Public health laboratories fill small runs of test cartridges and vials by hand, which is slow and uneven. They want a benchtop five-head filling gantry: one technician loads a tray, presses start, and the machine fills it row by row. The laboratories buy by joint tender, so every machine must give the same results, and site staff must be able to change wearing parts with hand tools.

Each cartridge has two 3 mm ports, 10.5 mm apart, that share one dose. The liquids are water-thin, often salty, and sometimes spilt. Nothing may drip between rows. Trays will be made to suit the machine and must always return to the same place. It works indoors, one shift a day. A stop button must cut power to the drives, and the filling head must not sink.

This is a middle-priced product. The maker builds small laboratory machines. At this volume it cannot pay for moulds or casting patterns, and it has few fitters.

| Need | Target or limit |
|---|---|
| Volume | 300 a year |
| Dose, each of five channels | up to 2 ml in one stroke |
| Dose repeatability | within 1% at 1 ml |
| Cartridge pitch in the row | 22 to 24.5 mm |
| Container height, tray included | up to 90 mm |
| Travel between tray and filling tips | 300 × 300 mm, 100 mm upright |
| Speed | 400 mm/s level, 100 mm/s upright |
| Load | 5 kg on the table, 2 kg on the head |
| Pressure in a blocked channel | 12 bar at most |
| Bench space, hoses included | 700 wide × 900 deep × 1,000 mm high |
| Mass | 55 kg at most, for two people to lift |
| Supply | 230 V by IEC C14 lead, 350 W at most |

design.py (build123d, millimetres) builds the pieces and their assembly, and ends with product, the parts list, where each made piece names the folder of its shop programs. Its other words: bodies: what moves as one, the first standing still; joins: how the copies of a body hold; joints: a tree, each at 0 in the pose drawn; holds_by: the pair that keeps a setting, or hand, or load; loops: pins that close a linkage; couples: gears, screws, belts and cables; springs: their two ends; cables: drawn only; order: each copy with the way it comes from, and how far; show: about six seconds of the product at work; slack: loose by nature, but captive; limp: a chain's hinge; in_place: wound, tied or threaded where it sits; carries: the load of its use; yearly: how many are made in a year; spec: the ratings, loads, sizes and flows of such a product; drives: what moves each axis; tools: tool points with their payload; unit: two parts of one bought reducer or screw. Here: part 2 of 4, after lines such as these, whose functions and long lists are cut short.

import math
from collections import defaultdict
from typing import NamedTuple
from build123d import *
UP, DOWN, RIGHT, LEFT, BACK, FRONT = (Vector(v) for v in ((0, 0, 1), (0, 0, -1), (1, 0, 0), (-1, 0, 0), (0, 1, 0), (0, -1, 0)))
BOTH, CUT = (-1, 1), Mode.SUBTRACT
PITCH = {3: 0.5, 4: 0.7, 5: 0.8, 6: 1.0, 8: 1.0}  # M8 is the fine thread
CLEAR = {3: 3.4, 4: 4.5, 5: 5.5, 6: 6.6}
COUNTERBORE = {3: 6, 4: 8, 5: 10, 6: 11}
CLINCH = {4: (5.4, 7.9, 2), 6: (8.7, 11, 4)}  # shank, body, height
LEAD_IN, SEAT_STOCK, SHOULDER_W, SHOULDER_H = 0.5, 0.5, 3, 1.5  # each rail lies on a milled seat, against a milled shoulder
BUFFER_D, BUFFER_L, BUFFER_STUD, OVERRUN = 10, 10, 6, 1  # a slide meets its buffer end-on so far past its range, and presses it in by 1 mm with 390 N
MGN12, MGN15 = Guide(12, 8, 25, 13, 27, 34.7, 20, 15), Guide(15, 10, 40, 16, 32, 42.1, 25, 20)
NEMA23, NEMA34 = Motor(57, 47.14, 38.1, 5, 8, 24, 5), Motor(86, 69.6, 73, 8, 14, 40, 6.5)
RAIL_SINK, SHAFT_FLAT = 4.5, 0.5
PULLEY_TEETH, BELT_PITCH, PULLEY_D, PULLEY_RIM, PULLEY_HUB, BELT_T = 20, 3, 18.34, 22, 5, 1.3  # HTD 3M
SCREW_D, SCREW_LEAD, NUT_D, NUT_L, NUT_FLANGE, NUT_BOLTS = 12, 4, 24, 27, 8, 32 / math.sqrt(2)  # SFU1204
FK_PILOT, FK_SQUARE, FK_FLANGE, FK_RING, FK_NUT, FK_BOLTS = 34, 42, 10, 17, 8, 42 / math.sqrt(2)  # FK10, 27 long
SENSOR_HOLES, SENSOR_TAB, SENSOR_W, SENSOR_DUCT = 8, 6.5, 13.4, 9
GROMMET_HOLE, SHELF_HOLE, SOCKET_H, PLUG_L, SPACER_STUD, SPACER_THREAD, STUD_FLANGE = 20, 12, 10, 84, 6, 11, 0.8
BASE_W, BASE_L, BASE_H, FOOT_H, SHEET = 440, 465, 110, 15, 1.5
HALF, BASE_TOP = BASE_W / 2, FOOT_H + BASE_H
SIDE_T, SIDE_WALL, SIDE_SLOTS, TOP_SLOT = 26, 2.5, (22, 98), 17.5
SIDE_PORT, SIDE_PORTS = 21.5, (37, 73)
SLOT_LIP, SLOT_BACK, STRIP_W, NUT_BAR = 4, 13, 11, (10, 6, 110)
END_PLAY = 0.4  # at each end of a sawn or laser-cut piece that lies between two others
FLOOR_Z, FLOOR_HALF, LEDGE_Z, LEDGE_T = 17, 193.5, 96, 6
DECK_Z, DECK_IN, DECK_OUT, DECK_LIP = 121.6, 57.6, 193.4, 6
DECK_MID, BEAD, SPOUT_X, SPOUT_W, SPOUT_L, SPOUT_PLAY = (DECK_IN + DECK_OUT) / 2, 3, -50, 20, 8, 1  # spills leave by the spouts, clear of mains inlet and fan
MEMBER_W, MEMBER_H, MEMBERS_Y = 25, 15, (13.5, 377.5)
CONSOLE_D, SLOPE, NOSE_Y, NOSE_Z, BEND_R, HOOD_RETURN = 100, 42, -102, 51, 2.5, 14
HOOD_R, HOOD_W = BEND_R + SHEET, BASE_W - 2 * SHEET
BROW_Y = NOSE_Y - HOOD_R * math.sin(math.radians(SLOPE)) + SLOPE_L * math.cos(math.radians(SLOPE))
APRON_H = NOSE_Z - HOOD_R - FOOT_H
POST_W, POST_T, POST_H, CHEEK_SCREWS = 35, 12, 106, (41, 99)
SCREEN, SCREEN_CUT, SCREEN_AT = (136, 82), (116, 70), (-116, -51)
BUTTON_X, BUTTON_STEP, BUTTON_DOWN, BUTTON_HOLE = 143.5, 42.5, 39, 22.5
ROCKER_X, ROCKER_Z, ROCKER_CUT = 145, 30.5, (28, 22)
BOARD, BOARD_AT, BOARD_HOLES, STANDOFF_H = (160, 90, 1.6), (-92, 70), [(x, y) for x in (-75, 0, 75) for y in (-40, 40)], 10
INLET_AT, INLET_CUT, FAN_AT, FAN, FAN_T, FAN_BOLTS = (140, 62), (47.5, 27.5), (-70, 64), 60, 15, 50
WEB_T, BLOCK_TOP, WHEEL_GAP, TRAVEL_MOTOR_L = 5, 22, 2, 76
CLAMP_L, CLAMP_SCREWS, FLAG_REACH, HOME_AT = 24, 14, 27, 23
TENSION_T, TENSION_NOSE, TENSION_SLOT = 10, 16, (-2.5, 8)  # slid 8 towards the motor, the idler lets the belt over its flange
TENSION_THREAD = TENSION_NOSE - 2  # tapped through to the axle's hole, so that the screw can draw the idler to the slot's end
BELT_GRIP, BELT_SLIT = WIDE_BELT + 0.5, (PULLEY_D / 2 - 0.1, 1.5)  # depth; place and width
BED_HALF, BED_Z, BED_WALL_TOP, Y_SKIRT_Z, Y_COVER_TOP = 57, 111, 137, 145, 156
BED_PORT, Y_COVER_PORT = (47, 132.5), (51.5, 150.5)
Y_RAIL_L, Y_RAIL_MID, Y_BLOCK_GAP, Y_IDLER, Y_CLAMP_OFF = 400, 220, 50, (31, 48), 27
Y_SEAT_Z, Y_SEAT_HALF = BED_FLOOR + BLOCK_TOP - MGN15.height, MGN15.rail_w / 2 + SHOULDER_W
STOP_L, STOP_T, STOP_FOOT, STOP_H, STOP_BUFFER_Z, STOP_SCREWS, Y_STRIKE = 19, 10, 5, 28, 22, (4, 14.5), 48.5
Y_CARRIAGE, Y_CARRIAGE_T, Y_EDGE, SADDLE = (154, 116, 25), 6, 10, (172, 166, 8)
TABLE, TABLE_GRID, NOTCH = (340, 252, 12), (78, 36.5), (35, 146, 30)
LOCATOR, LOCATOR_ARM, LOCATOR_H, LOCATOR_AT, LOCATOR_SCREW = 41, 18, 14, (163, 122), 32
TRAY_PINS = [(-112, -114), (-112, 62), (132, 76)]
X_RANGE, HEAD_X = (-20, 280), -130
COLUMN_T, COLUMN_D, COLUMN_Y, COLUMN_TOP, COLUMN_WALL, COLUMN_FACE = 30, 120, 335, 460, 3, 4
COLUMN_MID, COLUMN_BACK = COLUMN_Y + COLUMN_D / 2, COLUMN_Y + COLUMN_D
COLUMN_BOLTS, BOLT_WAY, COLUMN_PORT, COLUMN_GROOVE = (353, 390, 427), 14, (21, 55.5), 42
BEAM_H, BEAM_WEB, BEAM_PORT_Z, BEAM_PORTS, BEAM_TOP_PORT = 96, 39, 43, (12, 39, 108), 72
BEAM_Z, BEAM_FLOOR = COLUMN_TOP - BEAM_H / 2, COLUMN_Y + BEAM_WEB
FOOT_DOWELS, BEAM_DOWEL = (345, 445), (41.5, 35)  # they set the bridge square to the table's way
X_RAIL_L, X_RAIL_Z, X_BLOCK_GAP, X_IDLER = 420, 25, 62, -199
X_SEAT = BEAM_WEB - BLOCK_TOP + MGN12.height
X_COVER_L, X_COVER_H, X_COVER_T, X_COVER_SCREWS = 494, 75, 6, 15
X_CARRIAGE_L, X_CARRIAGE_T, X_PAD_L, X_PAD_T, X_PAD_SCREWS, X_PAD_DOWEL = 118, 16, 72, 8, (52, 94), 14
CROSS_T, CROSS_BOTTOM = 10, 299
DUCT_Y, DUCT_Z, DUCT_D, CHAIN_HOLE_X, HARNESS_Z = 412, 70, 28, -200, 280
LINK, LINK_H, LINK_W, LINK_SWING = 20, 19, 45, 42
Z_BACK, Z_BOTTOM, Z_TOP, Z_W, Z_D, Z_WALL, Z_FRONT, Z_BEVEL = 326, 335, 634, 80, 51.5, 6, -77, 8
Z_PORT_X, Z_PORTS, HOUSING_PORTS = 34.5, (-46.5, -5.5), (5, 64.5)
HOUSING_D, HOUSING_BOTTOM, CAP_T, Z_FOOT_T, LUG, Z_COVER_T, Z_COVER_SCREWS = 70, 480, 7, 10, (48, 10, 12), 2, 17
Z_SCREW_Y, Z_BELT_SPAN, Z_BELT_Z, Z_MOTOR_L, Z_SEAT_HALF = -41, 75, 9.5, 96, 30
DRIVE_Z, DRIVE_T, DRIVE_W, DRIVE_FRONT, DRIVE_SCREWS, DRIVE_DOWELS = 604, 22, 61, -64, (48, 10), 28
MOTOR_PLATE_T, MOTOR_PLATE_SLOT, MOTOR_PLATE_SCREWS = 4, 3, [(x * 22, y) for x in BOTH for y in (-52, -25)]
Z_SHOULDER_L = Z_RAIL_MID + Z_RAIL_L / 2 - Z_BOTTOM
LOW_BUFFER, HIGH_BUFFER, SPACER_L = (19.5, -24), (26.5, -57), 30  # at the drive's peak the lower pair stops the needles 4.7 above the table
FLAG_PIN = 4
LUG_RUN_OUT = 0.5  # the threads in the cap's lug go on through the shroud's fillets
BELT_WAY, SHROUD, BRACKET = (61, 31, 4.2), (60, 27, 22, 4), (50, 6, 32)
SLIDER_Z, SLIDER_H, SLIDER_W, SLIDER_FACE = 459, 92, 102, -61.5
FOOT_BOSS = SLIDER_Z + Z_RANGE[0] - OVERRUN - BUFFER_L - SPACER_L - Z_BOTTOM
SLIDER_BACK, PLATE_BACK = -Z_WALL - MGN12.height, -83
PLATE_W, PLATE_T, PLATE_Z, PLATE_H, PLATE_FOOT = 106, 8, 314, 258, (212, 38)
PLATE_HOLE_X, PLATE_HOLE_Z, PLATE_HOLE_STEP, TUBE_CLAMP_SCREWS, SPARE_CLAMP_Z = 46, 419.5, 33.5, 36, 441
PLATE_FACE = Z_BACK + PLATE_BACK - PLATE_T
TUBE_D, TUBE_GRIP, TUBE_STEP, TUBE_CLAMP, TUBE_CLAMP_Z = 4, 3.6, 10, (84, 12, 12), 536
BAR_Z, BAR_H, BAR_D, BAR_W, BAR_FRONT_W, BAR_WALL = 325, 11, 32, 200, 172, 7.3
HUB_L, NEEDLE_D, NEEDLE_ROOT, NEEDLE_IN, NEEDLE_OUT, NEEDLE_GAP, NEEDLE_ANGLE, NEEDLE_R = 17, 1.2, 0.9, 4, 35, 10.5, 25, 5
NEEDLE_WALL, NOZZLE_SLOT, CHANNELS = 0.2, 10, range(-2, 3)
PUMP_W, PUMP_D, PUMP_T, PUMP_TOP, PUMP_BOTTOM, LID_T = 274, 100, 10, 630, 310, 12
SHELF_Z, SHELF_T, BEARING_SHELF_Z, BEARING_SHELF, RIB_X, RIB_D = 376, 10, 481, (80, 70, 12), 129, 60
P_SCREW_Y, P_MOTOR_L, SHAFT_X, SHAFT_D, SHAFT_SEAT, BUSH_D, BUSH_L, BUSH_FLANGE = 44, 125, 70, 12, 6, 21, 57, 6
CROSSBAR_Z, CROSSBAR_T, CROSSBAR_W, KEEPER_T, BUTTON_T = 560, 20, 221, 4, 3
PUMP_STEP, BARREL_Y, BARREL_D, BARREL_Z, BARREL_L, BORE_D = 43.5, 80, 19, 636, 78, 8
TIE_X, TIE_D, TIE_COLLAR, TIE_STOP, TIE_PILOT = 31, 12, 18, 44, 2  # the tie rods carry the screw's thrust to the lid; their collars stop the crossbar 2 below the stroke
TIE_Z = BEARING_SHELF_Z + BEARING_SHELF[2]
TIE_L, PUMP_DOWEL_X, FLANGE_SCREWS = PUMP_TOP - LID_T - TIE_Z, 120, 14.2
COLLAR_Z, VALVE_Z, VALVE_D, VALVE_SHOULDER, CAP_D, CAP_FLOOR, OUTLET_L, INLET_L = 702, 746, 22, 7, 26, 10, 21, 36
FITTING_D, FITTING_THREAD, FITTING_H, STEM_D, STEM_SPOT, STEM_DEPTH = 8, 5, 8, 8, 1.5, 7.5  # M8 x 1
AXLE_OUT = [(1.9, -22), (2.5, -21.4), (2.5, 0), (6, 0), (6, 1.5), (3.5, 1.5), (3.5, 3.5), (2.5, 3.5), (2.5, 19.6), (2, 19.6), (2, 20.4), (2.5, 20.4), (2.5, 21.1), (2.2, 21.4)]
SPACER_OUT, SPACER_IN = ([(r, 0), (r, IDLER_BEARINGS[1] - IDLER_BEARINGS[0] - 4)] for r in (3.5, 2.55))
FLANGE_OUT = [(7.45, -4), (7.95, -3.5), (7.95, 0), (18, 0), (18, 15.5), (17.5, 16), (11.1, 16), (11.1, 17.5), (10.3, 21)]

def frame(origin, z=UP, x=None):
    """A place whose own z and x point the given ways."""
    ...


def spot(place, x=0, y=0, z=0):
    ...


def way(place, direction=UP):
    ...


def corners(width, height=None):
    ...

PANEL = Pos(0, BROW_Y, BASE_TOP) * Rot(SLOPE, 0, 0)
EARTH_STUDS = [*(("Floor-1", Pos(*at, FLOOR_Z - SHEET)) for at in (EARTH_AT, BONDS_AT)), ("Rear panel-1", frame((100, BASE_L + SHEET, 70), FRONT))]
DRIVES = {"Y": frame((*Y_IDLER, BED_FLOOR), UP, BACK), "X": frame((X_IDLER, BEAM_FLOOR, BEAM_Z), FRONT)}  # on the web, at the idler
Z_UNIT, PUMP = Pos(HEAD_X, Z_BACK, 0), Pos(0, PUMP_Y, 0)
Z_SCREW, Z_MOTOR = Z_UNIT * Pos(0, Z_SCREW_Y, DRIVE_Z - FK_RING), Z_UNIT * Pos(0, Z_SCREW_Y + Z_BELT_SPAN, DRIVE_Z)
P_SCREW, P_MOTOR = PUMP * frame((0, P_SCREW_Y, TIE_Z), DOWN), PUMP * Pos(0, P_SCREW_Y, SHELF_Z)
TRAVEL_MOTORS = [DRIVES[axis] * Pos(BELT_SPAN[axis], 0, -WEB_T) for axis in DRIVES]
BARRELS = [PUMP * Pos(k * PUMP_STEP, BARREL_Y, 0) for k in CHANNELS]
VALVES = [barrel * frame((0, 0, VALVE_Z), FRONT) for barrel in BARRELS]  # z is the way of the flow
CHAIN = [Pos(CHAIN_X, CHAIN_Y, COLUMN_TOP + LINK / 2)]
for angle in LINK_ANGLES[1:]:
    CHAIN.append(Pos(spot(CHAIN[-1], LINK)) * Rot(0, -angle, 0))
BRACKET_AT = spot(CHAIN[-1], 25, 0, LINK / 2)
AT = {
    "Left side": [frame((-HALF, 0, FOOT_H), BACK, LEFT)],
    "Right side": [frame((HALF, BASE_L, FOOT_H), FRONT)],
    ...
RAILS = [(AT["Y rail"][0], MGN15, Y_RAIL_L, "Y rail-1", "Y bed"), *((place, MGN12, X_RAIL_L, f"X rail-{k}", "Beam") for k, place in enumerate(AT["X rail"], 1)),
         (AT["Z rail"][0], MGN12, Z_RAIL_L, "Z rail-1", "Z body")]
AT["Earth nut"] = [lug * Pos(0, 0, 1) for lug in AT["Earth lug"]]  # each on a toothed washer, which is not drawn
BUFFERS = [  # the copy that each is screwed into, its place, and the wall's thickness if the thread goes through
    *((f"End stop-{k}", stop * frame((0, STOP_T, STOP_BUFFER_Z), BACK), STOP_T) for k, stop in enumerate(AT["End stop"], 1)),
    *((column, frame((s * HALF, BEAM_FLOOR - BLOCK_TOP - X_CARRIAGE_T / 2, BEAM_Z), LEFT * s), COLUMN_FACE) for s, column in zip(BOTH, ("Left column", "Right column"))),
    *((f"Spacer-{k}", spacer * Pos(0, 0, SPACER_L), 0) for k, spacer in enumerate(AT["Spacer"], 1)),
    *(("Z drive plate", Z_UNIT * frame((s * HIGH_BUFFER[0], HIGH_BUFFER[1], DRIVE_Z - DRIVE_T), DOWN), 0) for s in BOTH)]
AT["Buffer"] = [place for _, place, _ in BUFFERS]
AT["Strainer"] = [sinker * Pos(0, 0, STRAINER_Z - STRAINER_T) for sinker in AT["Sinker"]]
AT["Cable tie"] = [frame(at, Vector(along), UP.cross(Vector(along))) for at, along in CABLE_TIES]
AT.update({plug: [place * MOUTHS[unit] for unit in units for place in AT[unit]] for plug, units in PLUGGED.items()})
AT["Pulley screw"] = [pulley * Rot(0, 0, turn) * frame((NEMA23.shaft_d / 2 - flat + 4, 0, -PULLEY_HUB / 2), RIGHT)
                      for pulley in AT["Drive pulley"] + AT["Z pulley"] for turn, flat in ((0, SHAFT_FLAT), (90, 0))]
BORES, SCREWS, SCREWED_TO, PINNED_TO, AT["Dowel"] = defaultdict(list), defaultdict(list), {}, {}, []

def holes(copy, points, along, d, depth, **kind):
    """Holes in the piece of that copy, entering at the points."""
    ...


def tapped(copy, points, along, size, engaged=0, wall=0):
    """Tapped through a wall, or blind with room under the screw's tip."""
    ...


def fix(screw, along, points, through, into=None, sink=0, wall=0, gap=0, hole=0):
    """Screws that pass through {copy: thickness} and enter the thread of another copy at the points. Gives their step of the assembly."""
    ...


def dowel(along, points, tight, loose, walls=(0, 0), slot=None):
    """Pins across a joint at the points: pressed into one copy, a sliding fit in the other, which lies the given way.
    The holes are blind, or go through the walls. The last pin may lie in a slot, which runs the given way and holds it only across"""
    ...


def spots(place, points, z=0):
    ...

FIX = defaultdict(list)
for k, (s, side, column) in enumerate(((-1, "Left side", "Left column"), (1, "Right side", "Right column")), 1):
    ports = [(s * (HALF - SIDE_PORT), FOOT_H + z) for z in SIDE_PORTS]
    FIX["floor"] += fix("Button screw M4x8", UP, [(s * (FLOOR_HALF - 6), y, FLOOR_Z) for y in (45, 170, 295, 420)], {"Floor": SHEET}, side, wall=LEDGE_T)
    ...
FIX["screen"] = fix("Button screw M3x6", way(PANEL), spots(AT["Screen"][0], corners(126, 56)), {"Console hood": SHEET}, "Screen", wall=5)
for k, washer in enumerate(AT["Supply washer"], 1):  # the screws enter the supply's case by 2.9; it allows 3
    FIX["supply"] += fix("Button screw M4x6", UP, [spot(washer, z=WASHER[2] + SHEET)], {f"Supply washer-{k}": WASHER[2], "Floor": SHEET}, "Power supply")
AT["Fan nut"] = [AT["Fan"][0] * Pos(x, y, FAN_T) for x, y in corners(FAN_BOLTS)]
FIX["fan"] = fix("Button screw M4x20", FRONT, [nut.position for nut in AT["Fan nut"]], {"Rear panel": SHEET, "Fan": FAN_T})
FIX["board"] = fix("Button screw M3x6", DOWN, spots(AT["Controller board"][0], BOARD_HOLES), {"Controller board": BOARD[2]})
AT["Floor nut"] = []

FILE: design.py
for piece, ears in (("Stepper driver", (56, 0)), ("Pump driver", (56, 0)), ("Stop relay", (0, 30)), ("Terminal strip", (0, 50)), ("Fuse block", (0, 50))):
    for k, place in enumerate(AT[piece], 1):
        points = [spot(place, s * ears[0], s * ears[1]) for s in BOTH]
        FIX["electrics"] += fix("Button screw M4x8", DOWN, points, {f"{piece}-{k}": 3})
        holes("Floor", points, DOWN, CLINCH[4][0], SHEET)
        AT["Floor nut"] += [frame(point + DOWN * SHEET, DOWN) for point in points]
for piece, d in (("Foot", CLINCH[6][0]), ("Standoff", 4.2)):
    holes("Floor", [place.position for place in AT[piece]], UP, d, SHEET)
for panel, stud in EARTH_STUDS:
    holes(panel, [stud.position], way(stud), 4, SHEET)

# Rails, buffers and home sensors
for place, guide, length, rail, seat in RAILS:
    count = int((length - 15) // guide.hole_pitch) + 1
    wall = Z_WALL if seat == "Z body" else WEB_T + BLOCK_TOP - guide.height
    points = [spot(place, (k - (count - 1) / 2) * guide.hole_pitch) for k in range(count)]
    FIX[rail] = fix("Cap screw M3x12" if guide is MGN15 else "Cap screw M3x8", -way(place), points, {rail: guide.rail_h}, seat, sink=RAIL_SINK, wall=wall * (seat != "Beam"))
for k, stop in enumerate(AT["End stop"], 1):
    FIX["end stops"] += fix("Cap screw M4x12", DOWN, [spot(stop, s * STOP_SCREWS[0], STOP_SCREWS[1]) for s in BOTH], {f"End stop-{k}": STOP_FOOT}, "Y bed")
for seat, place, wall in BUFFERS:
    tapped(seat, [place.position], -way(place), 4, BUFFER_STUD, wall)
for sensor, seats in (("Home sensor", (("Y bed", WEB_T), ("Beam", WEB_T), ("Z body", Z_WALL))), ("Pump sensor", [("Pump plate", PUMP_T)] * 2)):
    for k, (place, (seat, wall)) in enumerate(zip(AT[sensor], seats), 1):
        FIX[f"{sensor}-{k}"] = fix("Cap screw M3x8", -way(place), [spot(place, -SENSOR_TAB, s * SENSOR_HOLES / 2) for s in BOTH], {f"{sensor}-{k}": 3}, seat, wall=wall)
        if sensor == "Home sensor":
            holes(seat, [place.position], -way(place), SENSOR_DUCT, wall)

# Belt drives
for k, (axis, web, carriage, thickness) in enumerate((("Y", "Y bed", "Y carriage", Y_CARRIAGE_T), ("X", "Beam", "X carriage", X_CARRIAGE_T)), 1):
    motor, up = TRAVEL_MOTORS[k - 1], way(DRIVES[axis])
    FIX[axis + " motor"] = fix("Cap screw M4x12", up, spots(motor, corners(NEMA23.bolts)), {f"Travel motor-{k}": NEMA23.flange}, web, hole=NEMA23.hole)
    holes(web, [motor.position], up, NEMA23.pilot + 0.05, 2, end="flat", fit=True)  # NEMA 23 pilot
    holes(web, [motor.position], up, 24, WEB_T)
    FIX[axis + " clamp"] = fix("Cap screw M3x8" if axis == "Y" else "Cap screw M3x16", -up, [spot(AT["Belt clamp"][k - 1], s * CLAMP_SCREWS / 2, 1) for s in BOTH],
                               {carriage: thickness}, f"Belt clamp-{k}", sink=3.3 if axis == "Y" else 5.3)
TEETH = [((k - 3) * BELT_PITCH, PULLEY_D / 2 - 0.3) for k in range(7)]  # the belt's teeth lie in these
holes("Belt clamp", spots(AT["Belt clamp"][0], TEETH, WHEEL_GAP + 1 - BLOCK_TOP), UP, 2, BELT_GRIP, end="point")
holes("Tension block", [AT["Tension block"][0].position], UP, CLEAR[5], TENSION_T)
FIX["Y tension"] = fix("Cap screw M4x30", BACK, [spot(AT["Tension block"][0], -TENSION_NOSE, 0, TENSION_T / 2)], {"Cross member-1": MEMBER_W}, "Tension block-1", gap=6, sink=8, wall=TENSION_THREAD)
FIX["X tension"] = fix("Cap screw M4x16", RIGHT, [spot(AT["Tension block"][1], -TENSION_NOSE, 0, TENSION_T / 2)], {"Left column": COLUMN_FACE}, "Tension block-2", gap=5, wall=TENSION_THREAD)
holes("Left column", [(-HALF - COLUMN_T, BEAM_FLOOR + WEB_T + TENSION_T / 2, BEAM_Z)], RIGHT, 8, COLUMN_WALL)

# Y axis and table
for k, y in enumerate(MEMBERS_Y, 1):
    FIX["bed"] += fix("Button screw M4x12", DOWN, [(x, y, BED_Z) for x in (-38, -18, 18)], {"Y bed": WEB_T}, f"Cross member-{k}")
for k, (y, along) in enumerate(((0, BACK), (BASE_L, FRONT)), 1):
    for piece, (x, z) in (("Y bed", BED_PORT), ("Y cover", Y_COVER_PORT)):
        FIX[piece + " ends"] += fix("Button screw M4x10", along, [(s * x, y, z) for s in BOTH], {f"Y end plate-{k}": SHEET}, piece)
for k, place in enumerate(AT["Y block"], 1):
    FIX["Y carriage"] += fix("Cap screw M3x8", DOWN, spots(place, corners(MGN15.along, MGN15.across), MGN15.height), {"Y carriage": Y_CARRIAGE_T}, f"Y block-{k}", sink=1.5, wall=4.2)
FIX["saddle"] = fix("Cap screw M5x12", DOWN, spots(AT["Saddle plate"][0], corners(Y_CARRIAGE[0] - Y_EDGE, 100)), {"Saddle plate": SADDLE[2]}, "Y carriage", sink=5.2)
GRID = [(i * TABLE_GRID[0], j * TABLE_GRID[1]) for i in (-1, 0, 1) for j in range(-2, 3)]
FIX["table"] = fix("Cap screw M4x12", DOWN, spots(AT["Table"][0], GRID), {"Table": TABLE[2]}, "Saddle plate", sink=6.5, wall=SADDLE[2])
for k, place in enumerate(AT["Locator"], 1):
    FIX["locators"] += fix("Cap screw M4x16", DOWN, spots(place, ((LOCATOR_ARM / 2, LOCATOR_SCREW), (LOCATOR_SCREW, LOCATOR_ARM / 2))), {f"Locator-{k}": LOCATOR_H}, "Table", sink=8, wall=TABLE[2])
holes("Table", spots(AT["Table"][0], TRAY_PINS, TABLE[2]), DOWN, 6, TABLE[2], fit=True)

# Bridge
for k, place in enumerate(AT["X block"], 1):
    FIX["X carriage"] += fix("Cap screw M3x16", BACK, spots(place, corners(MGN12.along, MGN12.across), MGN12.height), {"X carriage": X_CARRIAGE_T}, f"X block-{k}", sink=3.3, wall=4, hole=3.2)
FIX["cross plate"] = fix("Cap screw M5x12", FRONT, [(x, COLUMN_BACK, BEAM_Z + s * 35) for x in (-147, -49, 49, 147) for s in BOTH], {"Cross plate": CROSS_T}, "Beam", sink=5.5, wall=8)
FIX["chain foot"] = fix("Button screw M4x8", DOWN, spots(CHAIN[0], ((-4, -9), (-4, 9)), -LINK / 2), {"Chain foot": 2.5}, "Beam", wall=6)
FIX["chain head"] = fix("Button screw M4x8", DOWN, [BRACKET_AT + BACK * s * 9 for s in BOTH], {"Chain head": 2.5}, "Chain bracket", wall=6)
FIX["chain bracket"] = fix("Button screw M4x12", FRONT, [spot(AT["Chain bracket"][0], 0, 38, s * 8) for s in BOTH], {"Chain bracket": 6}, "Motor housing", wall=6)
holes("Left side", [(-HALF, DUCT_Y, DUCT_Z)], RIGHT, DUCT_D, SIDE_T)
holes("Left column", [(-HALF, DUCT_Y, z) for z in (DUCT_Z, BEAM_Z)], LEFT, DUCT_D, COLUMN_FACE)
for place, piece, depth in zip(AT["Grommet"] + AT["Column grommet"], ("Beam", "Motor housing", "Left column"), (6, 6, 9)):
    holes(piece, [place.position], -way(place), GROMMET_HOLE, depth)

# Z axis and head
FIX["Z body"] = fix("Cap screw M5x12", BACK, [spot(Z_UNIT, x, 0, BEAM_Z + z) for x, z in corners(*X_PAD_SCREWS)], {"Z body": Z_WALL}, "X carriage", wall=X_PAD_T)
FIX["Z body dowels"] = dowel(FRONT, [spot(Z_UNIT, s * X_PAD_DOWEL, 0, BEAM_Z + s * X_PAD_SCREWS[1] / 2) for s in BOTH], "X carriage", "Z body", (X_PAD_T, Z_WALL))
DRIVE_SEAT = Z_UNIT * frame((0, -Z_WALL, DRIVE_Z - DRIVE_T / 2 - 1), FRONT)
FIX["Z drive plate"] = fix("Button screw M5x16", FRONT, spots(DRIVE_SEAT, corners(*DRIVE_SCREWS)), {"Z body": Z_WALL}, "Z drive plate")
FIX["Z drive dowels"] = dowel(BACK, [spot(DRIVE_SEAT, s * DRIVE_DOWELS / 2) for s in BOTH], "Z drive plate", "Z body", (0, Z_WALL))
BODY_PORTS, COWL_PORTS = ([(s * Z_PORT_X, y) for s in BOTH for y in ports] for ports in (Z_PORTS, HOUSING_PORTS))
FIX["Z foot"] = fix("Cap screw M4x16", UP, spots(Z_UNIT, BODY_PORTS, Z_BOTTOM), {"Z foot": Z_FOOT_T}, "Z body", sink=4.4)
FIX["Z cap"] = fix("Cap screw M4x12", DOWN, spots(Z_UNIT, BODY_PORTS, Z_TOP), {"Z cap": CAP_T}, "Z body", sink=4.4)
tapped("Z foot", [spacer.position for spacer in AT["Spacer"]], DOWN, 4, SPACER_STUD)
FIX["housing"] = fix("Cap screw M4x12", DOWN, spots(Z_UNIT, COWL_PORTS, Z_TOP), {"Z cap": CAP_T}, "Motor housing", sink=4.4)
FIX["housing floor"] = fix("Button screw M4x8", UP, spots(Z_UNIT, COWL_PORTS, HOUSING_BOTTOM), {"Housing floor": SHEET}, "Motor housing")
for piece, z, wall in (("Z cap", Z_TOP - LUG[2] / 2, LUG[1] + LUG_RUN_OUT), ("Z foot", Z_BOTTOM + LUG[2] / 2, LUG[1])):
    FIX["Z cover"] += fix("Button screw M4x10", BACK, [spot(Z_UNIT, s * Z_COVER_SCREWS, Z_FRONT + Z_COVER_T, z) for s in BOTH], {"Z cover": Z_COVER_T}, piece, wall=wall)
FIX["Z motor"] = fix("Cap screw M4x12", UP, spots(Z_MOTOR, corners(NEMA23.bolts)), {"Z motor": NEMA23.flange}, "Z motor plate", wall=MOTOR_PLATE_T, hole=NEMA23.hole)
holes("Z motor plate", [Z_MOTOR.position], UP, NEMA23.pilot + 0.4, MOTOR_PLATE_T)  # NEMA 23 pilot
FIX["Z motor plate"] = fix("Cap screw M4x12", DOWN, spots(Z_UNIT, MOTOR_PLATE_SCREWS, DRIVE_Z), {"Z motor plate": MOTOR_PLATE_T}, "Z drive plate")
for k, (axis, screw, plate, thickness, carrier, end, depth) in enumerate((("Z", Z_SCREW, "Z drive plate", FK_RING, "Z slider", "Z foot", Z_FOOT_T),
                                                                       ("Pump", P_SCREW, "Bearing shelf", BEARING_SHELF[2], "Crossbar", "Pump lid", LID_T)), 1):
    FIX[axis + " support"] = fix("Cap screw M4x12", way(screw), spots(screw, corners(FK_BOLTS)), {f"Screw support-{k}": FK_FLANGE}, plate, sink=4, wall=thickness * (axis != "Z"))
    holes(plate, [screw.position], way(screw), FK_PILOT, thickness, fit=True)  # FK10 pilot
    FIX[axis + " nut"] = fix("Cap screw M4x16", UP, spots(AT[axis + " ball nut"][0], corners(NUT_BOLTS)), {axis + " ball nut": NUT_FLANGE}, carrier)
    mouth = spot(AT["End bearing"][k - 1], z=7 * (axis == "Z"))
    holes(end, [mouth], -way(screw), 21.98, 7, end="flat", fit=True)  # press seat of a 608 bearing
    holes(end, [mouth], -way(screw), 17, 8, end="flat")
holes("Z slider", [AT["Z ball nut"][0].position], UP, NUT_D, NUT_L + 1, end="flat", fit=True)  # SFU1204 nut
holes("Z slider", [AT["Z ball nut"][0].position], UP, 13, SLIDER_H)
holes("Z slider", [spot(AT["Flag pin"][0], z=6)], FRONT, FLAG_PIN - 0.03, 8, end="point", fit=True)
for k, place in enumerate(AT["Z block"], 1):
    FIX["slider"] += fix("Cap screw M3x40", BACK, spots(place, corners(MGN12.along, MGN12.across), MGN12.height), {"Z slider": SLIDER_BACK - SLIDER_FACE}, f"Z block-{k}", sink=5.8, wall=4)
PLATE_ROWS = [[spot(Z_UNIT, s * PLATE_HOLE_X, PLATE_BACK, PLATE_HOLE_Z + k * PLATE_HOLE_STEP) for s in BOTH] for k in range(5)]
FIX["nozzle plate"] = fix("Cap screw M5x12", BACK, PLATE_ROWS[2] + PLATE_ROWS[3], {"Nozzle plate": PLATE_T}, "Z slider", sink=5)
SPARE_HOLES = [point + FRONT * PLATE_T for k in (0, 1, 4) for point in PLATE_ROWS[k]]  # for other heights of the head
holes("Nozzle plate", SPARE_HOLES, BACK, COUNTERBORE[5], 5, end="flat")
holes("Nozzle plate", SPARE_HOLES, BACK, CLEAR[5], PLATE_T)
FIX["tube clamp"] = fix("Cap screw M4x16", BACK, [(HEAD_X + s * TUBE_CLAMP_SCREWS, PLATE_FACE, TUBE_CLAMP_Z) for s in BOTH], {"Tube clamp": TUBE_CLAMP[2]}, "Nozzle plate", sink=3.8, wall=PLATE_T)
tapped("Nozzle plate", [(HEAD_X + s * TUBE_CLAMP_SCREWS, PLATE_FACE, SPARE_CLAMP_Z) for s in BOTH], BACK, 4, wall=PLATE_T)
FIX["nozzle bar"] = fix("Cap screw M4x16", FRONT, [(HEAD_X + x, PLATE_FACE, BAR_Z + BAR_H / 2) for x in (-92, -72, 72, 92)], {"Nozzle plate": PLATE_T}, "Nozzle bar")

# Pump unit
FIX["pump unit"] = fix("Cap screw M5x20", FRONT, [spot(PUMP, s * 98, -PUMP_T, z) for s in BOTH for z in (318, 335, 359)], {"Pump plate": PUMP_T}, "Cross plate", wall=CROSS_T)
FIX["pump unit dowels"] = dowel(BACK, [spot(PUMP, s * PUMP_DOWEL_X, -PUMP_T, 335) for s in BOTH], "Cross plate", "Pump plate", slot=RIGHT)
FIX["Pump lid dowels"] = dowel(FRONT, [spot(PUMP, s * PUMP_DOWEL_X, 0, PUMP_TOP - LID_T / 2) for s in BOTH], "Pump lid", "Pump plate", slot=RIGHT)
# The ribs set the shelf's height and level; its one dowel, in an upright slot under the lid's round hole, only places it sideways
FIX["Motor shelf dowels"] = dowel(FRONT, [spot(PUMP, -PUMP_DOWEL_X, 0, SHELF_Z + SHELF_T / 2)], "Motor shelf", "Pump plate", slot=UP)
for piece, z, row in (("Pump lid", PUMP_TOP - LID_T / 2, [k * 53 for k in CHANNELS]), ("Motor shelf", SHELF_Z + SHELF_T / 2, (-106, -53, 53, 106)),
                      ("Bearing shelf", BEARING_SHELF_Z + BEARING_SHELF[2] / 2, (-29, 0, 29))):
    FIX[piece] = fix("Cap screw M5x12", BACK, [spot(PUMP, x, 0, z) for x in row], {"Pump plate": PUMP_T}, piece, sink=5.5)
for k, s in enumerate(BOTH, 1):
    rib, ends = f"Pump rib-{k}", [(s * RIB_X, y) for y in (20, 50)]
    FIX["ribs"] += fix("Cap screw M5x12", BACK, [spot(PUMP, s * RIB_X, 0, z) for z in (449, 497, 545, 593)], {"Pump plate": PUMP_T}, rib, sink=5.5)
    FIX["rib feet"] += fix("Cap screw M5x20", UP, spots(PUMP, ends, SHELF_Z + SHELF_T), {"Motor shelf": SHELF_T}, rib)
    FIX["lid"] += fix("Cap screw M5x20", DOWN, spots(PUMP, ends, PUMP_TOP - LID_T), {"Pump lid": LID_T}, rib, sink=5.5)
    FIX["bushings"] += fix("Cap screw M4x12", DOWN, spots(AT["Ball bushing"][k - 1], corners(NUT_BOLTS)), {f"Ball bushing-{k}": BUSH_FLANGE}, "Crossbar")
    tie = AT["Tie rod"][k - 1]  # its ends are piloted in bored seats, which bring both bearings of the screw into line
    for plate, z, into, thickness in (("Bearing shelf", 0, DOWN, BEARING_SHELF[2]), ("Pump lid", TIE_L, UP, LID_T)):
        holes(plate, [spot(tie, z=z)], into, TIE_D, TIE_PILOT + 0.5 * (z == 0), end="flat", fit=True)
        holes(plate, [spot(tie, z=z) + into * thickness], -into, CLEAR[5], thickness)
    holes("Crossbar", [spot(tie, z=CROSSBAR_Z - TIE_Z)], UP, TIE_D + 1, CROSSBAR_T)
    FIX["tie rods"] += fix("Cap screw M5x20", UP, [spot(tie, z=-TIE_PILOT)], {"Bearing shelf": BEARING_SHELF[2] - TIE_PILOT}, f"Tie rod-{k}")
    FIX["lid"] += fix("Cap screw M5x16", DOWN, [spot(tie, z=TIE_L + TIE_PILOT)], {"Pump lid": LID_T - TIE_PILOT}, f"Tie rod-{k}", sink=5)
    FIX["pump cover"] += fix("Button screw M4x8", LEFT * s, [spot(PUMP, s * PUMP_W / 2, -PUMP_T / 2, z) for z in (400, 609)], {"Pump cover": SHEET}, "Pump plate")
for piece, z in (("Pump lid", PUMP_TOP - LID_T / 2), ("Motor shelf", SHELF_Z + SHELF_T / 2)):
    FIX["pump cover"] += fix("Button screw M4x8", FRONT, [spot(PUMP, s * 110, PUMP_D, z) for s in BOTH], {"Pump cover": SHEET}, piece)
FIX["pump motor"] = fix("Cap screw M5x16", UP, spots(P_MOTOR, corners(NEMA34.bolts)), {"Pump motor": NEMA34.flange}, "Motor shelf", wall=SHELF_T, hole=NEMA34.hole)
holes("Motor shelf", [P_MOTOR.position], UP, NEMA34.pilot + 0.05, SHELF_T, fit=True)  # NEMA 34 pilot
SHELF_DUCT = AT["Shelf grommet"][0].position
holes("Motor shelf", [SHELF_DUCT], UP, SHELF_HOLE, SHELF_T)
SHAFTS = [(s * SHAFT_X, P_SCREW_Y) for s in BOTH]
holes("Motor shelf", spots(PUMP, SHAFTS, SHELF_Z + SHELF_T), DOWN, SHAFT_D, SHAFT_SEAT, end="flat", fit=True)
holes("Pump lid", spots(PUMP, SHAFTS, PUMP_TOP - LID_T), UP, SHAFT_D, SHAFT_SEAT + 0.6, end="flat", fit=True)
holes("Pump lid", [place.position for place in AT["Pump flange"]], DOWN, 16, LID_T, fit=True)
holes("Crossbar", spots(PUMP, SHAFTS, CROSSBAR_Z), UP, BUSH_D, CROSSBAR_T, fit=True)  # LMK12L bushings
holes("Crossbar", [AT["Crossbar"][0].position], UP, NUT_D, CROSSBAR_T, fit=True)  # SFU1204 nut
holes("Crossbar", [spot(barrel, z=CROSSBAR_Z + CROSSBAR_T) for barrel in BARRELS], DOWN, BORE_D + 1, BUTTON_T, end="flat")  # the plungers float sideways
tapped("Crossbar", [place.position for place in AT["Stop post"]], DOWN, 4, SPACER_STUD)
FIX["keeper"] = fix("Cap screw M4x20", UP, [spot(AT["Keeper"][0], (k + 0.5) * PUMP_STEP, 2) for k in range(-2, 2)], {"Crossbar": CROSSBAR_T}, "Keeper", sink=4.4, wall=KEEPER_T)
FIX["flag"] = fix("Button screw M3x6", RIGHT, [spot(AT["Pump flag"][0], s * 8, CROSSBAR_T / 2, SHEET) for s in BOTH], {"Pump flag": SHEET}, "Crossbar")
for k, place in enumerate(AT["Pump flange"], 1):
    FIX["flanges"] += fix("Cap screw M3x16", DOWN, [spot(place, s * FLANGE_SCREWS) for s in BOTH], {f"Pump flange-{k}": FLANGE_OUT[5][1]}, "Pump lid", sink=7, wall=LID_T)
for size, points in ((3, ((-82, 507), (-82, 545))), (6, ((-97, 501),))):  # spare holes
    tapped("Pump plate", [spot(PUMP, x, -PUMP_T, z) for x, z in points], BACK, size, wall=PUMP_T)
STEM_MOUTH = spot(VALVES[0], 0, STEM_SPOT - VALVE_D / 2)
holes("Valve body", [STEM_MOUTH + DOWN * STEM_SPOT], UP, 10.2, STEM_SPOT, end="flat")
holes("Valve body", [STEM_MOUTH], UP, STEM_D - PITCH[STEM_D], STEM_DEPTH, end="flat", thread=STEM_D, thread_depth=STEM_DEPTH - 1.6)
holes("Valve body", [STEM_MOUTH + DOWN * STEM_SPOT], UP, 3, VALVE_D / 2, end="point")
holes("Needle hub", [spot(AT["Needle hub"][0], s * NEEDLE_ROOT, 0, -HUB_L) for s in BOTH], UP, NEEDLE_D + 0.05, NEEDLE_IN + 0.5, end="point")


# ================================================================ features that many pieces share
def strip(x0, x1, y0, y1, mode=Mode.ADD):
    """A rectangle between two x and two y, in the sketch at hand."""
    with Locations(((x0 + x1) / 2, (y0 + y1) / 2)):
        Rectangle(abs(x1 - x0), abs(y1 - y0), mode=mode)


def outline(*points, mode=Mode.ADD):
    turning = sum(a[0] * b[1] - a[1] * b[0] for a, b in zip(points, points[1:] + points[:1]))
    Polygon(*(points if turning > 0 else points[::-1]), align=None, mode=mode)


def block(x0, x1, y0, y1, z0, z1, mode=Mode.ADD):
    with Locations(((x0 + x1) / 2, (y0 + y1) / 2, (z0 + z1) / 2)):
        Box(abs(x1 - x0), abs(y1 - y0), abs(z1 - z0), mode=mode)


def rod(d, z0, z1, x=0, y=0, mode=Mode.ADD):
    with Locations((x, y, (z0 + z1) / 2)):
        Cylinder(d / 2, abs(z1 - z0), mode=mode)


def hexagon(flats, z0, z1, mode=Mode.ADD):
    with BuildSketch(Plane.XY.offset(z0)) as sketch:
        RegularPolygon(flats / 2, 6, major_radius=False)
    extrude(sketch.sketch, z1 - z0, mode=mode)


def turned(outside, inside=None, mode=Mode.ADD):
    """A body of revolution about z between two outlines."""
    with BuildSketch(Plane.XZ) as sketch:
        outline(*outside, *(inside or [(0, outside[0][1]), (0, outside[-1][1])])[::-1])
    revolve(sketch.sketch, Axis.Z, mode=mode)


def screw_port(x, y, opening):
    """An extruded boss at the core size of M4, open over 60 degrees."""
    with Locations(Pos(x, y) * Rot(0, 0, opening)):
        Circle(3.6)
        Circle(1.65, mode=CUT)
        outline((0, 0), (3.8, -2.2), (3.8, 2.2), mode=CUT)


def dowel_slot(bore):
    """A blind slot and its lead-in"""
    for width, depth, taper in ((bore.d, bore.depth, 0), (bore.d + 2 * LEAD_IN, 2 * LEAD_IN, 45)):
        with BuildSketch(Plane(origin=bore.at, x_dir=bore.slot_way, z_dir=bore.way)) as slot:
            SlotCenterToCenter(bore.slot, width)
        extrude(slot.sketch, depth, taper=taper, mode=CUT)


def drill(piece):
    """Cuts the holes that are listed for the piece; threads are plain, at their major diameter."""
    mouths, cores, points = [], [], []
    for bore in BORES[piece]:
        if bore.slot:
            dowel_slot(bore)
            continue
        entry, r = Plane(origin=bore.at, z_dir=bore.way), bore.d / 2
        (mouths if bore.end == "flat" else cores).append(Solid.make_cylinder(r, bore.depth, entry))
        if bore.thread:
            mouths.append(Solid.make_cylinder(bore.thread / 2, bore.thread_depth, entry))
        if bore.end == "point":
            points.append(Solid.make_cone(r, 0, r / math.tan(math.radians(59)), entry.offset(bore.depth)))
        if bore.fit:
            points.append(Solid.make_cone(r + LEAD_IN, r - LEAD_IN, 2 * LEAD_IN, entry))
    for tools in (mouths, cores, points):
        if tools:
            add(tools, mode=CUT)


def prism(piece, sketch, length):
    """A length of profile, or a blank of sheet or plate, with its holes."""
    with BuildPart() as part:
        extrude(sketch, length, dir=UP)
        drill(piece)
    return part.part


def revolved(outside, inside=None, piece=None):
    with BuildPart() as part:
        turned(outside, inside)
        drill(piece)
    return part.part


def ring(outer, inner, z0, z1):
    with BuildPart() as part:
        rod(outer, z0, z1)
        rod(inner, z0, z1, mode=CUT)
    return part.part

# ================================================================ base and console
def side_section():
    deck, ledge = DECK_Z - FOOT_H, LEDGE_Z - FOOT_H
    slots = [Pos(-TOP_SLOT, BASE_H), *(Pos(0, z) * Rot(0, 0, -90) for z in SIDE_SLOTS)]
    with BuildSketch() as section:
        strip(-SIDE_T, 0, 0, BASE_H)
        strip(SIDE_WALL - SIDE_T, -SIDE_WALL, SIDE_WALL, BASE_H - SLOT_BACK, CUT)
        with Locations(slots[1:]):
            strip(-8.3, 8.3, -SLOT_BACK, 0)
            strip(-6, 6, -SLOT_LIP - NUT_BAR[1] - 0.8, -SLOT_LIP, CUT)
        with Locations(slots):  # T-slots, with a recess for the trim
            strip(-STRIP_W / 2 - 0.2, STRIP_W / 2 + 0.2, -1, 0, CUT)
            strip(-3.3, 3.3, -SLOT_LIP, 0, CUT)
            strip(-4.5, 4.5, -SLOT_LIP - NUT_BAR[1], -SLOT_LIP, CUT)
        strip(-SIDE_T - DECK_LIP, -SIDE_T, deck - 2.2, deck)  # groove for the deck
        strip(-SIDE_T - DECK_LIP, -SIDE_T, deck + SHEET + 0.4, BASE_H)
        strip(-SIDE_T - 18, -SIDE_T, ledge - LEDGE_T, ledge)  # ledges for cross members and floor
        strip(-SIDE_T - 12, -SIDE_T, FLOOR_Z - FOOT_H, FLOOR_Z - FOOT_H + LEDGE_T)
        for z in SIDE_PORTS:
            screw_port(-SIDE_PORT, z, 0)
    return section.sketch


def make_left_side():
    return prism("Left side", side_section(), BASE_L)


def make_right_side():
    return prism("Right side", side_section(), BASE_L)


def strip_section():
    with BuildSketch() as section:
        strip(-STRIP_W / 2, STRIP_W / 2, -1, 0)
        for s in BOTH:  # barbed legs
            outline((s * 2.2, -1), (s * 3.2, -1), (s * 3.2, -SLOT_LIP - 0.3), (s * 3.9, -SLOT_LIP - 0.3), (s * 3, -SLOT_LIP - 2), (s * 2.2, -SLOT_LIP - 2))
    return section.sketch


def make_side_strip():
    return prism("Side strip", strip_section(), COLUMN_Y - 2 * END_PLAY)


def make_top_strip():
    return prism("Top strip", strip_section(), BASE_L - 2 * END_PLAY)


def make_nut_bar():
    with BuildSketch() as section:
        Rectangle(*NUT_BAR[:2])
    return prism("Nut bar", section.sketch, NUT_BAR[2])


def make_cross_member():
    with BuildPart() as part:
        Box(2 * FLOOR_HALF, MEMBER_W, MEMBER_H)
        drill("Cross member")
    return part.part


def make_floor():
    with BuildSketch() as blank:
        strip(-FLOOR_HALF, FLOOR_HALF, -1, BASE_L - 0.5)
        strip(2 - HALF, HALF - 2, 2 - CONSOLE_D, -0.5)
        fillet(blank.vertices(), 2)
        with Locations((0, -45)), GridLocations(12, 0, 21, 1):  # air inlet
            SlotOverall(50, 4, rotation=90, mode=CUT)
        with Locations((Y_IDLER[0], Y_IDLER[1] + HOME_AT / 2)):  # drain under the Y bed's openings
            SlotOverall(50, 4, rotation=90, mode=CUT)
    return prism("Floor", blank.sketch, SHEET)


def make_deck():
    with BuildSketch() as blank:
        RectangleRounded(DECK_OUT - DECK_IN, BASE_L - 2 * END_PLAY, 1)
        with Locations((SPOUT_X, BASE_L / 2)):  # spout through the rear panel
            RectangleRounded(SPOUT_W, 2 * SPOUT_L, 3)
    return prism("Deck", blank.sketch, SHEET)


def make_deck_seal():
    """A fillet of sealant all round the deck and a bed under its spout: with it the deck is a tray that drains outside the base"""
    half, height, end = DECK_MID - BED_HALF - DECK_LIP, BASE_TOP - DECK_Z, BASE_L / 2
    with BuildPart() as part:
        block(-half, half, -end, end, SHEET, height)
        for z, inset in ((SHEET, BEAD), (height, 0.5)):
            with BuildSketch(Plane.XY.offset(z)):
                Rectangle(2 * (half - inset), 2 * (end - inset))
        loft(mode=CUT)
        block(SPOUT_X - SPOUT_W / 2 - SPOUT_PLAY, SPOUT_X + SPOUT_W / 2 + SPOUT_PLAY, end - END_PLAY, end + SHEET, -SPOUT_PLAY, height)
        block(SPOUT_X - SPOUT_W / 2, SPOUT_X + SPOUT_W / 2, 0, BASE_L, 0, SHEET, CUT)
        block(SPOUT_X - SPOUT_W / 2 + 2, SPOUT_X + SPOUT_W / 2 - 2, 0, BASE_L, 0, height, CUT)
    return part.part


def make_rear_panel():
    with BuildSketch() as blank:
        strip(-HALF, HALF, 0, BASE_H)
        fillet(blank.vertices(), 1)
        with Locations((INLET_AT[0], INLET_AT[1] - FOOT_H)):  # IEC 60320 C14 module
            Rectangle(*INLET_CUT, mode=CUT)
        with Locations([(s * DECK_MID + SPOUT_X, BASE_H) for s in BOTH]):  # ways for the decks' spouts
            Rectangle(SPOUT_W + 2 * SPOUT_PLAY, 2 * (BASE_TOP - DECK_Z + SPOUT_PLAY), mode=CUT)
        for k, length in enumerate((26, 42, 50, 54, 50, 42, 26), -3):  # fan grille
            with Locations((FAN_AT[0] + 7.5 * k, FAN_AT[1] - FOOT_H)):
                SlotOverall(length, 4.5, rotation=90, mode=CUT)
    return prism("Rear panel", blank.sketch, SHEET)


def make_console_post():
    with BuildPart() as part:
        Box(POST_W, POST_T, POST_H)
        drill("Console post")
    return part.part


def console_outline(inset):
    """The hood seen from the side, filled; heights count from the console's lower edge."""
    under = NOSE_Z - HOOD_R + inset - FOOT_H
    tip = NOSE_Y - (HOOD_R - inset) / math.tan(math.radians(SLOPE / 2))
    with BuildSketch() as side:
        outline((0, under), (0, BASE_H - inset), (BROW_Y + inset * math.tan(math.radians(SLOPE / 2)), BASE_H - inset), (tip, under))
        fillet(side.vertices().sort_by(Axis.X)[:2], HOOD_R - inset)
    return side.sketch


def make_console_hood():
    outer, inner = console_outline(0), console_outline(SHEET)
    with BuildPart() as part:
        with BuildSketch(Plane(PANEL.inverse() * frame((0, 0, FOOT_H), RIGHT))):
            add(outer)
            add(inner, mode=CUT)
            strip(NOSE_Y + HOOD_RETURN, 0, 0, APRON_H + HOOD_R, CUT)
        extrude(amount=HOOD_W / 2, both=True)
        with BuildSketch():
            with Locations(SCREEN_AT):
                RectangleRounded(*SCREEN_CUT, 1)
            with Locations((BUTTON_X, -BUTTON_DOWN)), GridLocations(BUTTON_STEP, 0, 3, 1):  # 22 mm panel holes
                Circle(BUTTON_HOLE / 2)
        extrude(amount=-SHEET, mode=CUT)
        drill("Console hood")
    return part.part


def make_console_cheek():
    hood = console_outline(0)
    with BuildSketch() as blank:
        add(hood)
        strip(-CONSOLE_D, 0, 0, APRON_H)
    return prism("Console cheek", blank.sketch, SHEET)


def make_console_apron():
    with BuildSketch() as blank:
        strip(-HOOD_W / 2, HOOD_W / 2, 0, APRON_H)
        with Locations((ROCKER_X, ROCKER_Z - FOOT_H)):  # KCD4 rocker
            Rectangle(*ROCKER_CUT, mode=CUT)
    return prism("Console apron", blank.sketch, SHEET)


def make_controller_board():
    with BuildSketch() as blank:
        Rectangle(*BOARD[:2])
    return prism("Controller board", blank.sketch, BOARD[2])


# ================================================================ Y axis and table
def y_bed_section(stock=0):
    deck, port, top, seat = (z - BED_Z for z in (DECK_Z, BED_PORT[1], BED_WALL_TOP, Y_SEAT_Z))
    with BuildSketch() as section:
        strip(0, BED_HALF, 0, WEB_T)
        strip(0, Y_SEAT_HALF, 0, seat + stock)  # rail seat
        strip(BED_HALF - 3, BED_HALF, 0, port)
        outline((BED_HALF - 7, port), (BED_HALF, port), (BED_HALF, top - 2), (BED_HALF - 6, top), (BED_HALF - 7, top))  # the sill sheds what drips off the cover onto the deck
        strip(BED_HALF - 7, BED_HALF + DECK_LIP, 0, deck)  # groove for the deck
        strip(BED_HALF, BED_HALF + DECK_LIP, deck + SHEET + 0.4, BASE_TOP - BED_Z)
        strip(BED_PORT[0], BED_HALF, port - 2, port + 2)
        screw_port(BED_PORT[0], port, 90)
        mirror(about=Plane.YZ)
        strip(-Y_SEAT_HALF, stock - MGN15.rail_w / 2, 0, seat + SHOULDER_H)
    return section.sketch


def tension_slot(piece, axis):
    """The idler's axle slides in it"""
    with BuildSketch(Plane(AT[piece][0].inverse() * DRIVES[axis])) as slot, Locations((sum(TENSION_SLOT) / 2, 0)):
        SlotCenterToCenter(TENSION_SLOT[1] - TENSION_SLOT[0], CLEAR[5])
    extrude(slot.sketch, -WEB_T, mode=CUT)


def make_y_bed():
    section = y_bed_section()
    with BuildPart() as part:
        extrude(section, BASE_L, dir=UP)
        tension_slot("Y bed", "Y")
        drill("Y bed")
    return part.part


def y_cover_section():
    height, wall, bevel = Y_COVER_TOP - Y_SKIRT_Z, 2, 3
    with BuildSketch() as section:
        outline((0, height), (0, height - wall), (BED_HALF - 8, height - wall), (BED_HALF - wall, 3), (BED_HALF - wall, 0), (BED_HALF, 0), (BED_HALF, height - bevel), (BED_HALF - bevel, height))
        screw_port(Y_COVER_PORT[0], Y_COVER_PORT[1] - Y_SKIRT_Z, 225)
        mirror(about=Plane.YZ)
    return section.sketch


def make_y_cover():
    return prism("Y cover", y_cover_section(), BASE_L)


def make_y_end_plate():
    with BuildSketch() as blank:
        strip(-BED_HALF, BED_HALF, 0, Y_COVER_TOP - BASE_TOP)
        chamfer(blank.vertices().group_by(Axis.Y)[-1], 3)
    return prism("Y end plate", blank.sketch, SHEET)


def make_y_carriage():
    width, length, height = Y_CARRIAGE
    with BuildPart() as part:
        with BuildSketch(Plane.XZ):
            strip(-width / 2, width / 2, 0, height)
            strip(Y_EDGE - width / 2, width / 2 - Y_EDGE, Y_CARRIAGE_T, height, CUT)  # the cover passes here
            strip(-7, 7, 0, 2 * Y_CARRIAGE_T)  # the rib's ends strike the buffers
        extrude(amount=length / 2, both=True)
        with BuildSketch(), GridLocations(0, length, 1, 2):
            RectangleRounded(36, length - 2 * Y_STRIKE, 8.5)
        extrude(amount=height, mode=CUT)
        drill("Y carriage")
    return part.part


def make_end_stop():
    with BuildPart() as part:
        with BuildSketch(Plane.YZ):
            strip(0, STOP_L, 0, STOP_FOOT)
            strip(0, STOP_T, 0, STOP_H)
        extrude(amount=MGN15.rail_w / 2, both=True)
        drill("End stop")
    return part.part


def make_saddle_plate():
    with BuildSketch() as blank:
        RectangleRounded(*SADDLE[:2], 5)
        with GridLocations(72, 0, 2, 1):  # windows
            RectangleRounded(50, 126, 10, mode=CUT)
    return prism("Saddle plate", blank.sketch, SADDLE[2])


def make_table():
    depth, length, radius = NOTCH
    with BuildSketch() as blank:
        Rectangle(*TABLE[:2])
        with GridLocations(TABLE[0], 0, 2, 1):  # room for the hands that lift the tray
            RectangleRounded(2 * depth, length, radius, mode=CUT)
        fillet([v for v in blank.vertices() if abs(v.Y) > length / 2 + 1], 8)
        fillet([v for v in blank.vertices() if abs(v.X) > TABLE[0] / 2 - 1 and abs(v.Y) < length / 2 + 1], 4)
    return prism("Table", blank.sketch, TABLE[2])


def make_locator():
    with BuildSketch() as blank:
        strip(0, LOCATOR, 0, LOCATOR_ARM)
        strip(0, LOCATOR_ARM, 0, LOCATOR)
        fillet([v for v in blank.vertices() if max(v.X, v.Y) > LOCATOR - 1], 3)
        fillet(blank.vertices().sort_by_distance((0, 0, 0))[0], 7)
        with Locations((LOCATOR_ARM, LOCATOR_ARM)):  # clears the tray's corner
            Circle(6, mode=CUT)
    return prism("Locator", blank.sketch, LOCATOR_H)


def make_belt_clamp():
    height = BLOCK_TOP - WHEEL_GAP - 1
    with BuildPart() as part:
        with BuildSketch() as plan:
            strip(-CLAMP_L / 2, CLAMP_L / 2, -6, 14)
            strip(-FLAG_REACH, 0, -1, 1)  # flag for the home sensor
            fillet(plan.vertices().sort_by_distance((-CLAMP_L / 2, 0, 0))[:2], 4.5)
        extrude(amount=-height)
        block(-FLAG_REACH, -CLAMP_L / 2, -7, 7, -height, 4 - height, CUT)
        block(-CLAMP_L / 2, CLAMP_L / 2, BELT_SLIT[0], sum(BELT_SLIT), -height, BELT_GRIP - height, CUT)  # slit for the belt's back
        drill("Belt clamp")
    return part.part


def make_tension_block():
    with BuildSketch() as blank:
        strip(-TENSION_NOSE, TENSION_SLOT[1] + 6, -10, 10)  # it covers the slot
    return prism("Tension block", blank.sketch, TENSION_T)


def make_idler_spacer():
    return revolved(SPACER_OUT, SPACER_IN)


def make_idler_axle():
    return revolved(AXLE_OUT)


# ================================================================ bridge
def column_section():
    with BuildSketch() as section:
        strip(0, COLUMN_T, -COLUMN_D / 2, COLUMN_D / 2)
        fillet(section.vertices(), 1)
        strip(COLUMN_FACE, COLUMN_T - COLUMN_WALL, COLUMN_WALL - COLUMN_D / 2, COLUMN_D / 2 - COLUMN_WALL, CUT)
        with Locations((COLUMN_T / 2, 0)), GridLocations(COLUMN_T, 2 * COLUMN_GROOVE, 2, 2):
            Rectangle(1.2, 1.5, mode=CUT)
        for s in BOTH:
            screw_port(COLUMN_PORT[0], s * COLUMN_PORT[1], -90 * s)
    return section.sketch


def make_left_column():
    return prism("Left column", column_section(), COLUMN_TOP - FOOT_H)


def make_right_column():
    return prism("Right column", column_section(), COLUMN_TOP - FOOT_H)


def make_column_cap():
    with BuildSketch() as blank:
        with Locations((COLUMN_T / 2, 0)):
            RectangleRounded(COLUMN_T, COLUMN_D, 1)
    return prism("Column cap", blank.sketch, SHEET)


def beam_section(stock=0):
    top, edge = BEAM_H / 2, X_RAIL_Z + MGN12.rail_w / 2
    with BuildSketch() as section:
        strip(0, COLUMN_D, top - 3, top)
        strip(0, BEAM_PORTS[0], top - 5, top)
        strip(BEAM_WEB, BEAM_WEB + WEB_T, 0, top)  # web, rail seat and rear lip
        strip(X_SEAT - stock, BEAM_WEB, edge - MGN12.rail_w, edge)
        strip(X_SEAT - SHOULDER_H, BEAM_WEB, edge - stock, edge + SHOULDER_W)
        strip(BEAM_DOWEL[0] - 4.5, BEAM_DOWEL[0] + 4.5, edge, BEAM_PORT_Z - 3.5)  # land for the dowels
        strip(COLUMN_D - 8, COLUMN_D, 30, top)
        strip(BEAM_PORTS[2], COLUMN_D, BEAM_PORT_Z - 2, top)
        for x, opening in zip(BEAM_PORTS, (-45, 225, 240)):
            screw_port(x, BEAM_PORT_Z, opening)
        mirror(about=Plane.XZ)
        strip(BEAM_TOP_PORT, BEAM_PORTS[2] - 2.5, top - 6, top)  # land for the chain's screws
        screw_port(BEAM_TOP_PORT, BEAM_PORT_Z, 240)
    return section.sketch


def make_beam():
    section = beam_section()
    with BuildPart() as part:
        extrude(section, BASE_W, dir=UP)
        tension_slot("Beam", "X")
        drill("Beam")
    return part.part


def x_cover_section():
    edge, crease = X_COVER_H / 2, 26
    with BuildSketch() as section:
        outline((-X_COVER_T, 0), (-X_COVER_T, crease), (-3, edge), (0, edge), (0, edge - 2), (-1.5, edge - 2), (2 - X_COVER_T, crease), (2 - X_COVER_T, 0))
        strip(1 - X_COVER_T, 0, X_COVER_SCREWS - 3.5, X_COVER_SCREWS + 3.5)  # rib under the screws
        strip(-X_COVER_T, 0.5 - X_COVER_T, crease - 1.5, crease - 0.5, CUT)
        mirror(about=Plane.XZ)
    return section.sketch


def make_x_cover():
    return prism("X cover", x_cover_section(), X_COVER_L)


def make_cross_plate():
    with BuildSketch() as blank:
        strip(-HALF, HALF, 0, COLUMN_TOP - CROSS_BOTTOM)
        fillet(blank.vertices(), 1)
        with Locations((0, BEAM_Z - CROSS_BOTTOM)):  # window in front of the pump plate
            RectangleRounded(240, 50, 10, mode=CUT)
            with GridLocations(BASE_W, 0, 2, 1):  # ways to the X idler's nut and for the X motor
                RectangleRounded(122, 60, 5, mode=CUT)
    return prism("Cross plate", blank.sketch, CROSS_T)


def make_x_carriage():
    front, inner, wing, pad = BEAM_FLOOR - BLOCK_TOP - Z_BACK, X_COVER_H / 2 + 1.2, 3.3, X_PAD_SCREWS[1] / 2 + 6
    with BuildPart() as part:
        with BuildSketch(Plane.YZ):
            strip(-inner, inner, 0, X_CARRIAGE_T)
            strip(-inner - wing, inner + wing, 9.5, X_CARRIAGE_T)
        extrude(amount=X_CARRIAGE_L / 2, both=True)
        with BuildSketch(Plane.YZ):  # wings through both slots, with pads for the Z body
            for s in BOTH:
                strip(s * inner, s * (inner + wing), X_CARRIAGE_T, front)
                strip(s * inner, s * pad, front - X_PAD_T, front)
        extrude(amount=X_PAD_L / 2, both=True)
        drill("X carriage")
    return part.part


def make_chain_bracket():
    with BuildPart() as part:
        with BuildSketch():
            strip(0, BRACKET[0], 0, BRACKET[1])
            strip(0, BRACKET[1], 0, BRACKET[0])
        extrude(amount=BRACKET[2] / 2, both=True)
        drill("Chain bracket")
    return part.part


# ================================================================ Z axis and head
def z_body_section(stock=0):
    with BuildSketch() as section:
        strip(0, Z_W / 2, -Z_WALL, 0)
        strip(Z_W / 2 - 4, Z_W / 2, -Z_D, 0)
        strip(Z_PORT_X, Z_W / 2, -Z_D, Z_PORTS[0])
        with Locations([(Z_W / 2, y) for y in (-16, -28, -34)]):
            Rectangle(2, 3, mode=CUT)
        for y, opening in zip(Z_PORTS, (180, 225)):
            screw_port(Z_PORT_X, y, opening)
        strip(0, Z_SEAT_HALF, -Z_WALL - stock, 0)  # seat of rail and drive plate
        mirror(about=Plane.YZ)
        strip(MGN12.rail_w / 2 - stock, MGN12.rail_w / 2 + SHOULDER_W + stock, -Z_WALL - SHOULDER_H, 0)
    return section.sketch


def make_z_body():
    section, length = z_body_section(), Z_TOP - Z_BOTTOM
    with BuildPart() as part:
        extrude(section, length, dir=UP)
        block(0, Z_SEAT_HALF, -Z_WALL - SHOULDER_H, -Z_WALL, Z_SHOULDER_L, length, CUT)  # the shoulder ends with the rail
        with BuildSketch(Plane.XZ):  # way for the motor plate and belt
            with Locations((0, length)):
                RectangleRounded(BELT_WAY[0], 2 * BELT_WAY[1], BELT_WAY[2])
        extrude(amount=Z_WALL, mode=CUT)
        drill("Z body")
    return part.part


def z_cover_section():
    half, skirt, mitre = Z_W / 2, 14, Z_COVER_T * math.tan(math.radians(22.5))
    with BuildSketch() as section:
        outline((0, 0), (half - Z_BEVEL, 0), (half, Z_BEVEL), (half, skirt), (half - Z_COVER_T, skirt), (half - Z_COVER_T, Z_BEVEL + mitre), (half - Z_BEVEL - mitre, Z_COVER_T), (0, Z_COVER_T))
        mirror(about=Plane.YZ)
    return section.sketch


def make_z_cover():
    return prism("Z cover", z_cover_section(), Z_TOP - Z_BOTTOM - 2 * END_PLAY)


def z_end(back, thickness):
    """An end plate of the Z axis, with a lug for the cover's screws on its inner side."""
    with BuildSketch() as plan:
        strip(-Z_W / 2, Z_W / 2, Z_FRONT, back)
        chamfer(plan.vertices().group_by(Axis.Y)[0], Z_BEVEL)
    extrude(plan.sketch, thickness)
    block(-LUG[0] / 2, LUG[0] / 2, Z_FRONT + Z_COVER_T, Z_FRONT + Z_COVER_T + LUG[1], 0, -math.copysign(LUG[2], thickness))


def make_z_cap():
    (width, depth, height, wall), front = SHROUD, Z_FRONT + Z_COVER_T
    with BuildPart() as part:
        z_end(HOUSING_D, CAP_T)
        with BuildSketch() as shroud:  # keeps fingers in the slider's slots off the belt
            strip(-width / 2, width / 2, front, front + depth)
            strip(wall - width / 2, width / 2 - wall, front + LUG[1], front + depth, CUT)
            fillet(shroud.vertices().group_by(Axis.Y)[1], 8.5)
        extrude(amount=-height)
        drill("Z cap")
    return part.part


def make_z_foot():
    with BuildPart() as part:
        z_end(0, -Z_FOOT_T)
        for s in BOTH:
            rod(12, 0, FOOT_BOSS, s * LOW_BUFFER[0], LOW_BUFFER[1])
        drill("Z foot")
    return part.part


def housing_section():
    with BuildSketch() as section:
        strip(Z_W / 2 - 3, Z_W / 2, 0, HOUSING_D)
        strip(0, Z_W / 2, HOUSING_D - 3, HOUSING_D)
        strip(0, 18, HOUSING_D - 6, HOUSING_D)  # land for the chain bracket
        strip(Z_PORT_X, Z_W / 2, HOUSING_PORTS[1], HOUSING_D)
        with Locations((Z_W / 2, HOUSING_D / 2)), GridLocations(0, 15, 1, 4):
            Rectangle(2, 6, mode=CUT)
        for y, opening in zip(HOUSING_PORTS, (180, 225)):
            screw_port(Z_PORT_X, y, opening)
        mirror(about=Plane.YZ)
    return section.sketch


def make_motor_housing():
    return prism("Motor housing", housing_section(), Z_TOP - HOUSING_BOTTOM)


def make_housing_floor():
    with BuildSketch() as blank:
        strip(-Z_W / 2, Z_W / 2, 0.2, HOUSING_D)
        fillet(blank.vertices(), 1)
    return prism("Housing floor", blank.sketch, SHEET)


def make_z_drive_plate():
    with BuildPart() as part:
        with BuildSketch() as blank:
            strip(-DRIVE_W / 2, DRIVE_W / 2, DRIVE_FRONT, -Z_WALL)
            fillet(blank.vertices(), 2)
        extrude(amount=-DRIVE_T)
        with BuildSketch(Plane.XY.offset(-FK_RING)), Locations((0, Z_SCREW_Y - 10)):  # room for the FK10's flange, open to the front
            RectangleRounded(FK_SQUARE + 1, FK_SQUARE + 21, 6.5)
        extrude(amount=-DRIVE_T, mode=CUT)
        drill("Z drive plate")
    return part.part


def make_z_motor_plate():
    with BuildSketch() as blank:
        strip(-NEMA23.side / 2, NEMA23.side / 2, DRIVE_FRONT + 2, Z_SCREW_Y + Z_BELT_SPAN + NEMA23.side / 2)
        fillet(blank.vertices(), 3)
        with Locations((0, Z_SCREW_Y)):  # passes over the screw's pulley and lock nut
            Circle(PULLEY_RIM / 2 + 2, mode=CUT)
        with Locations(MOTOR_PLATE_SCREWS):  # the plate slides to tension the belt
            SlotCenterToCenter(MOTOR_PLATE_SLOT, CLEAR[4], rotation=90, mode=CUT)
    return prism("Z motor plate", blank.sketch, MOTOR_PLATE_T)
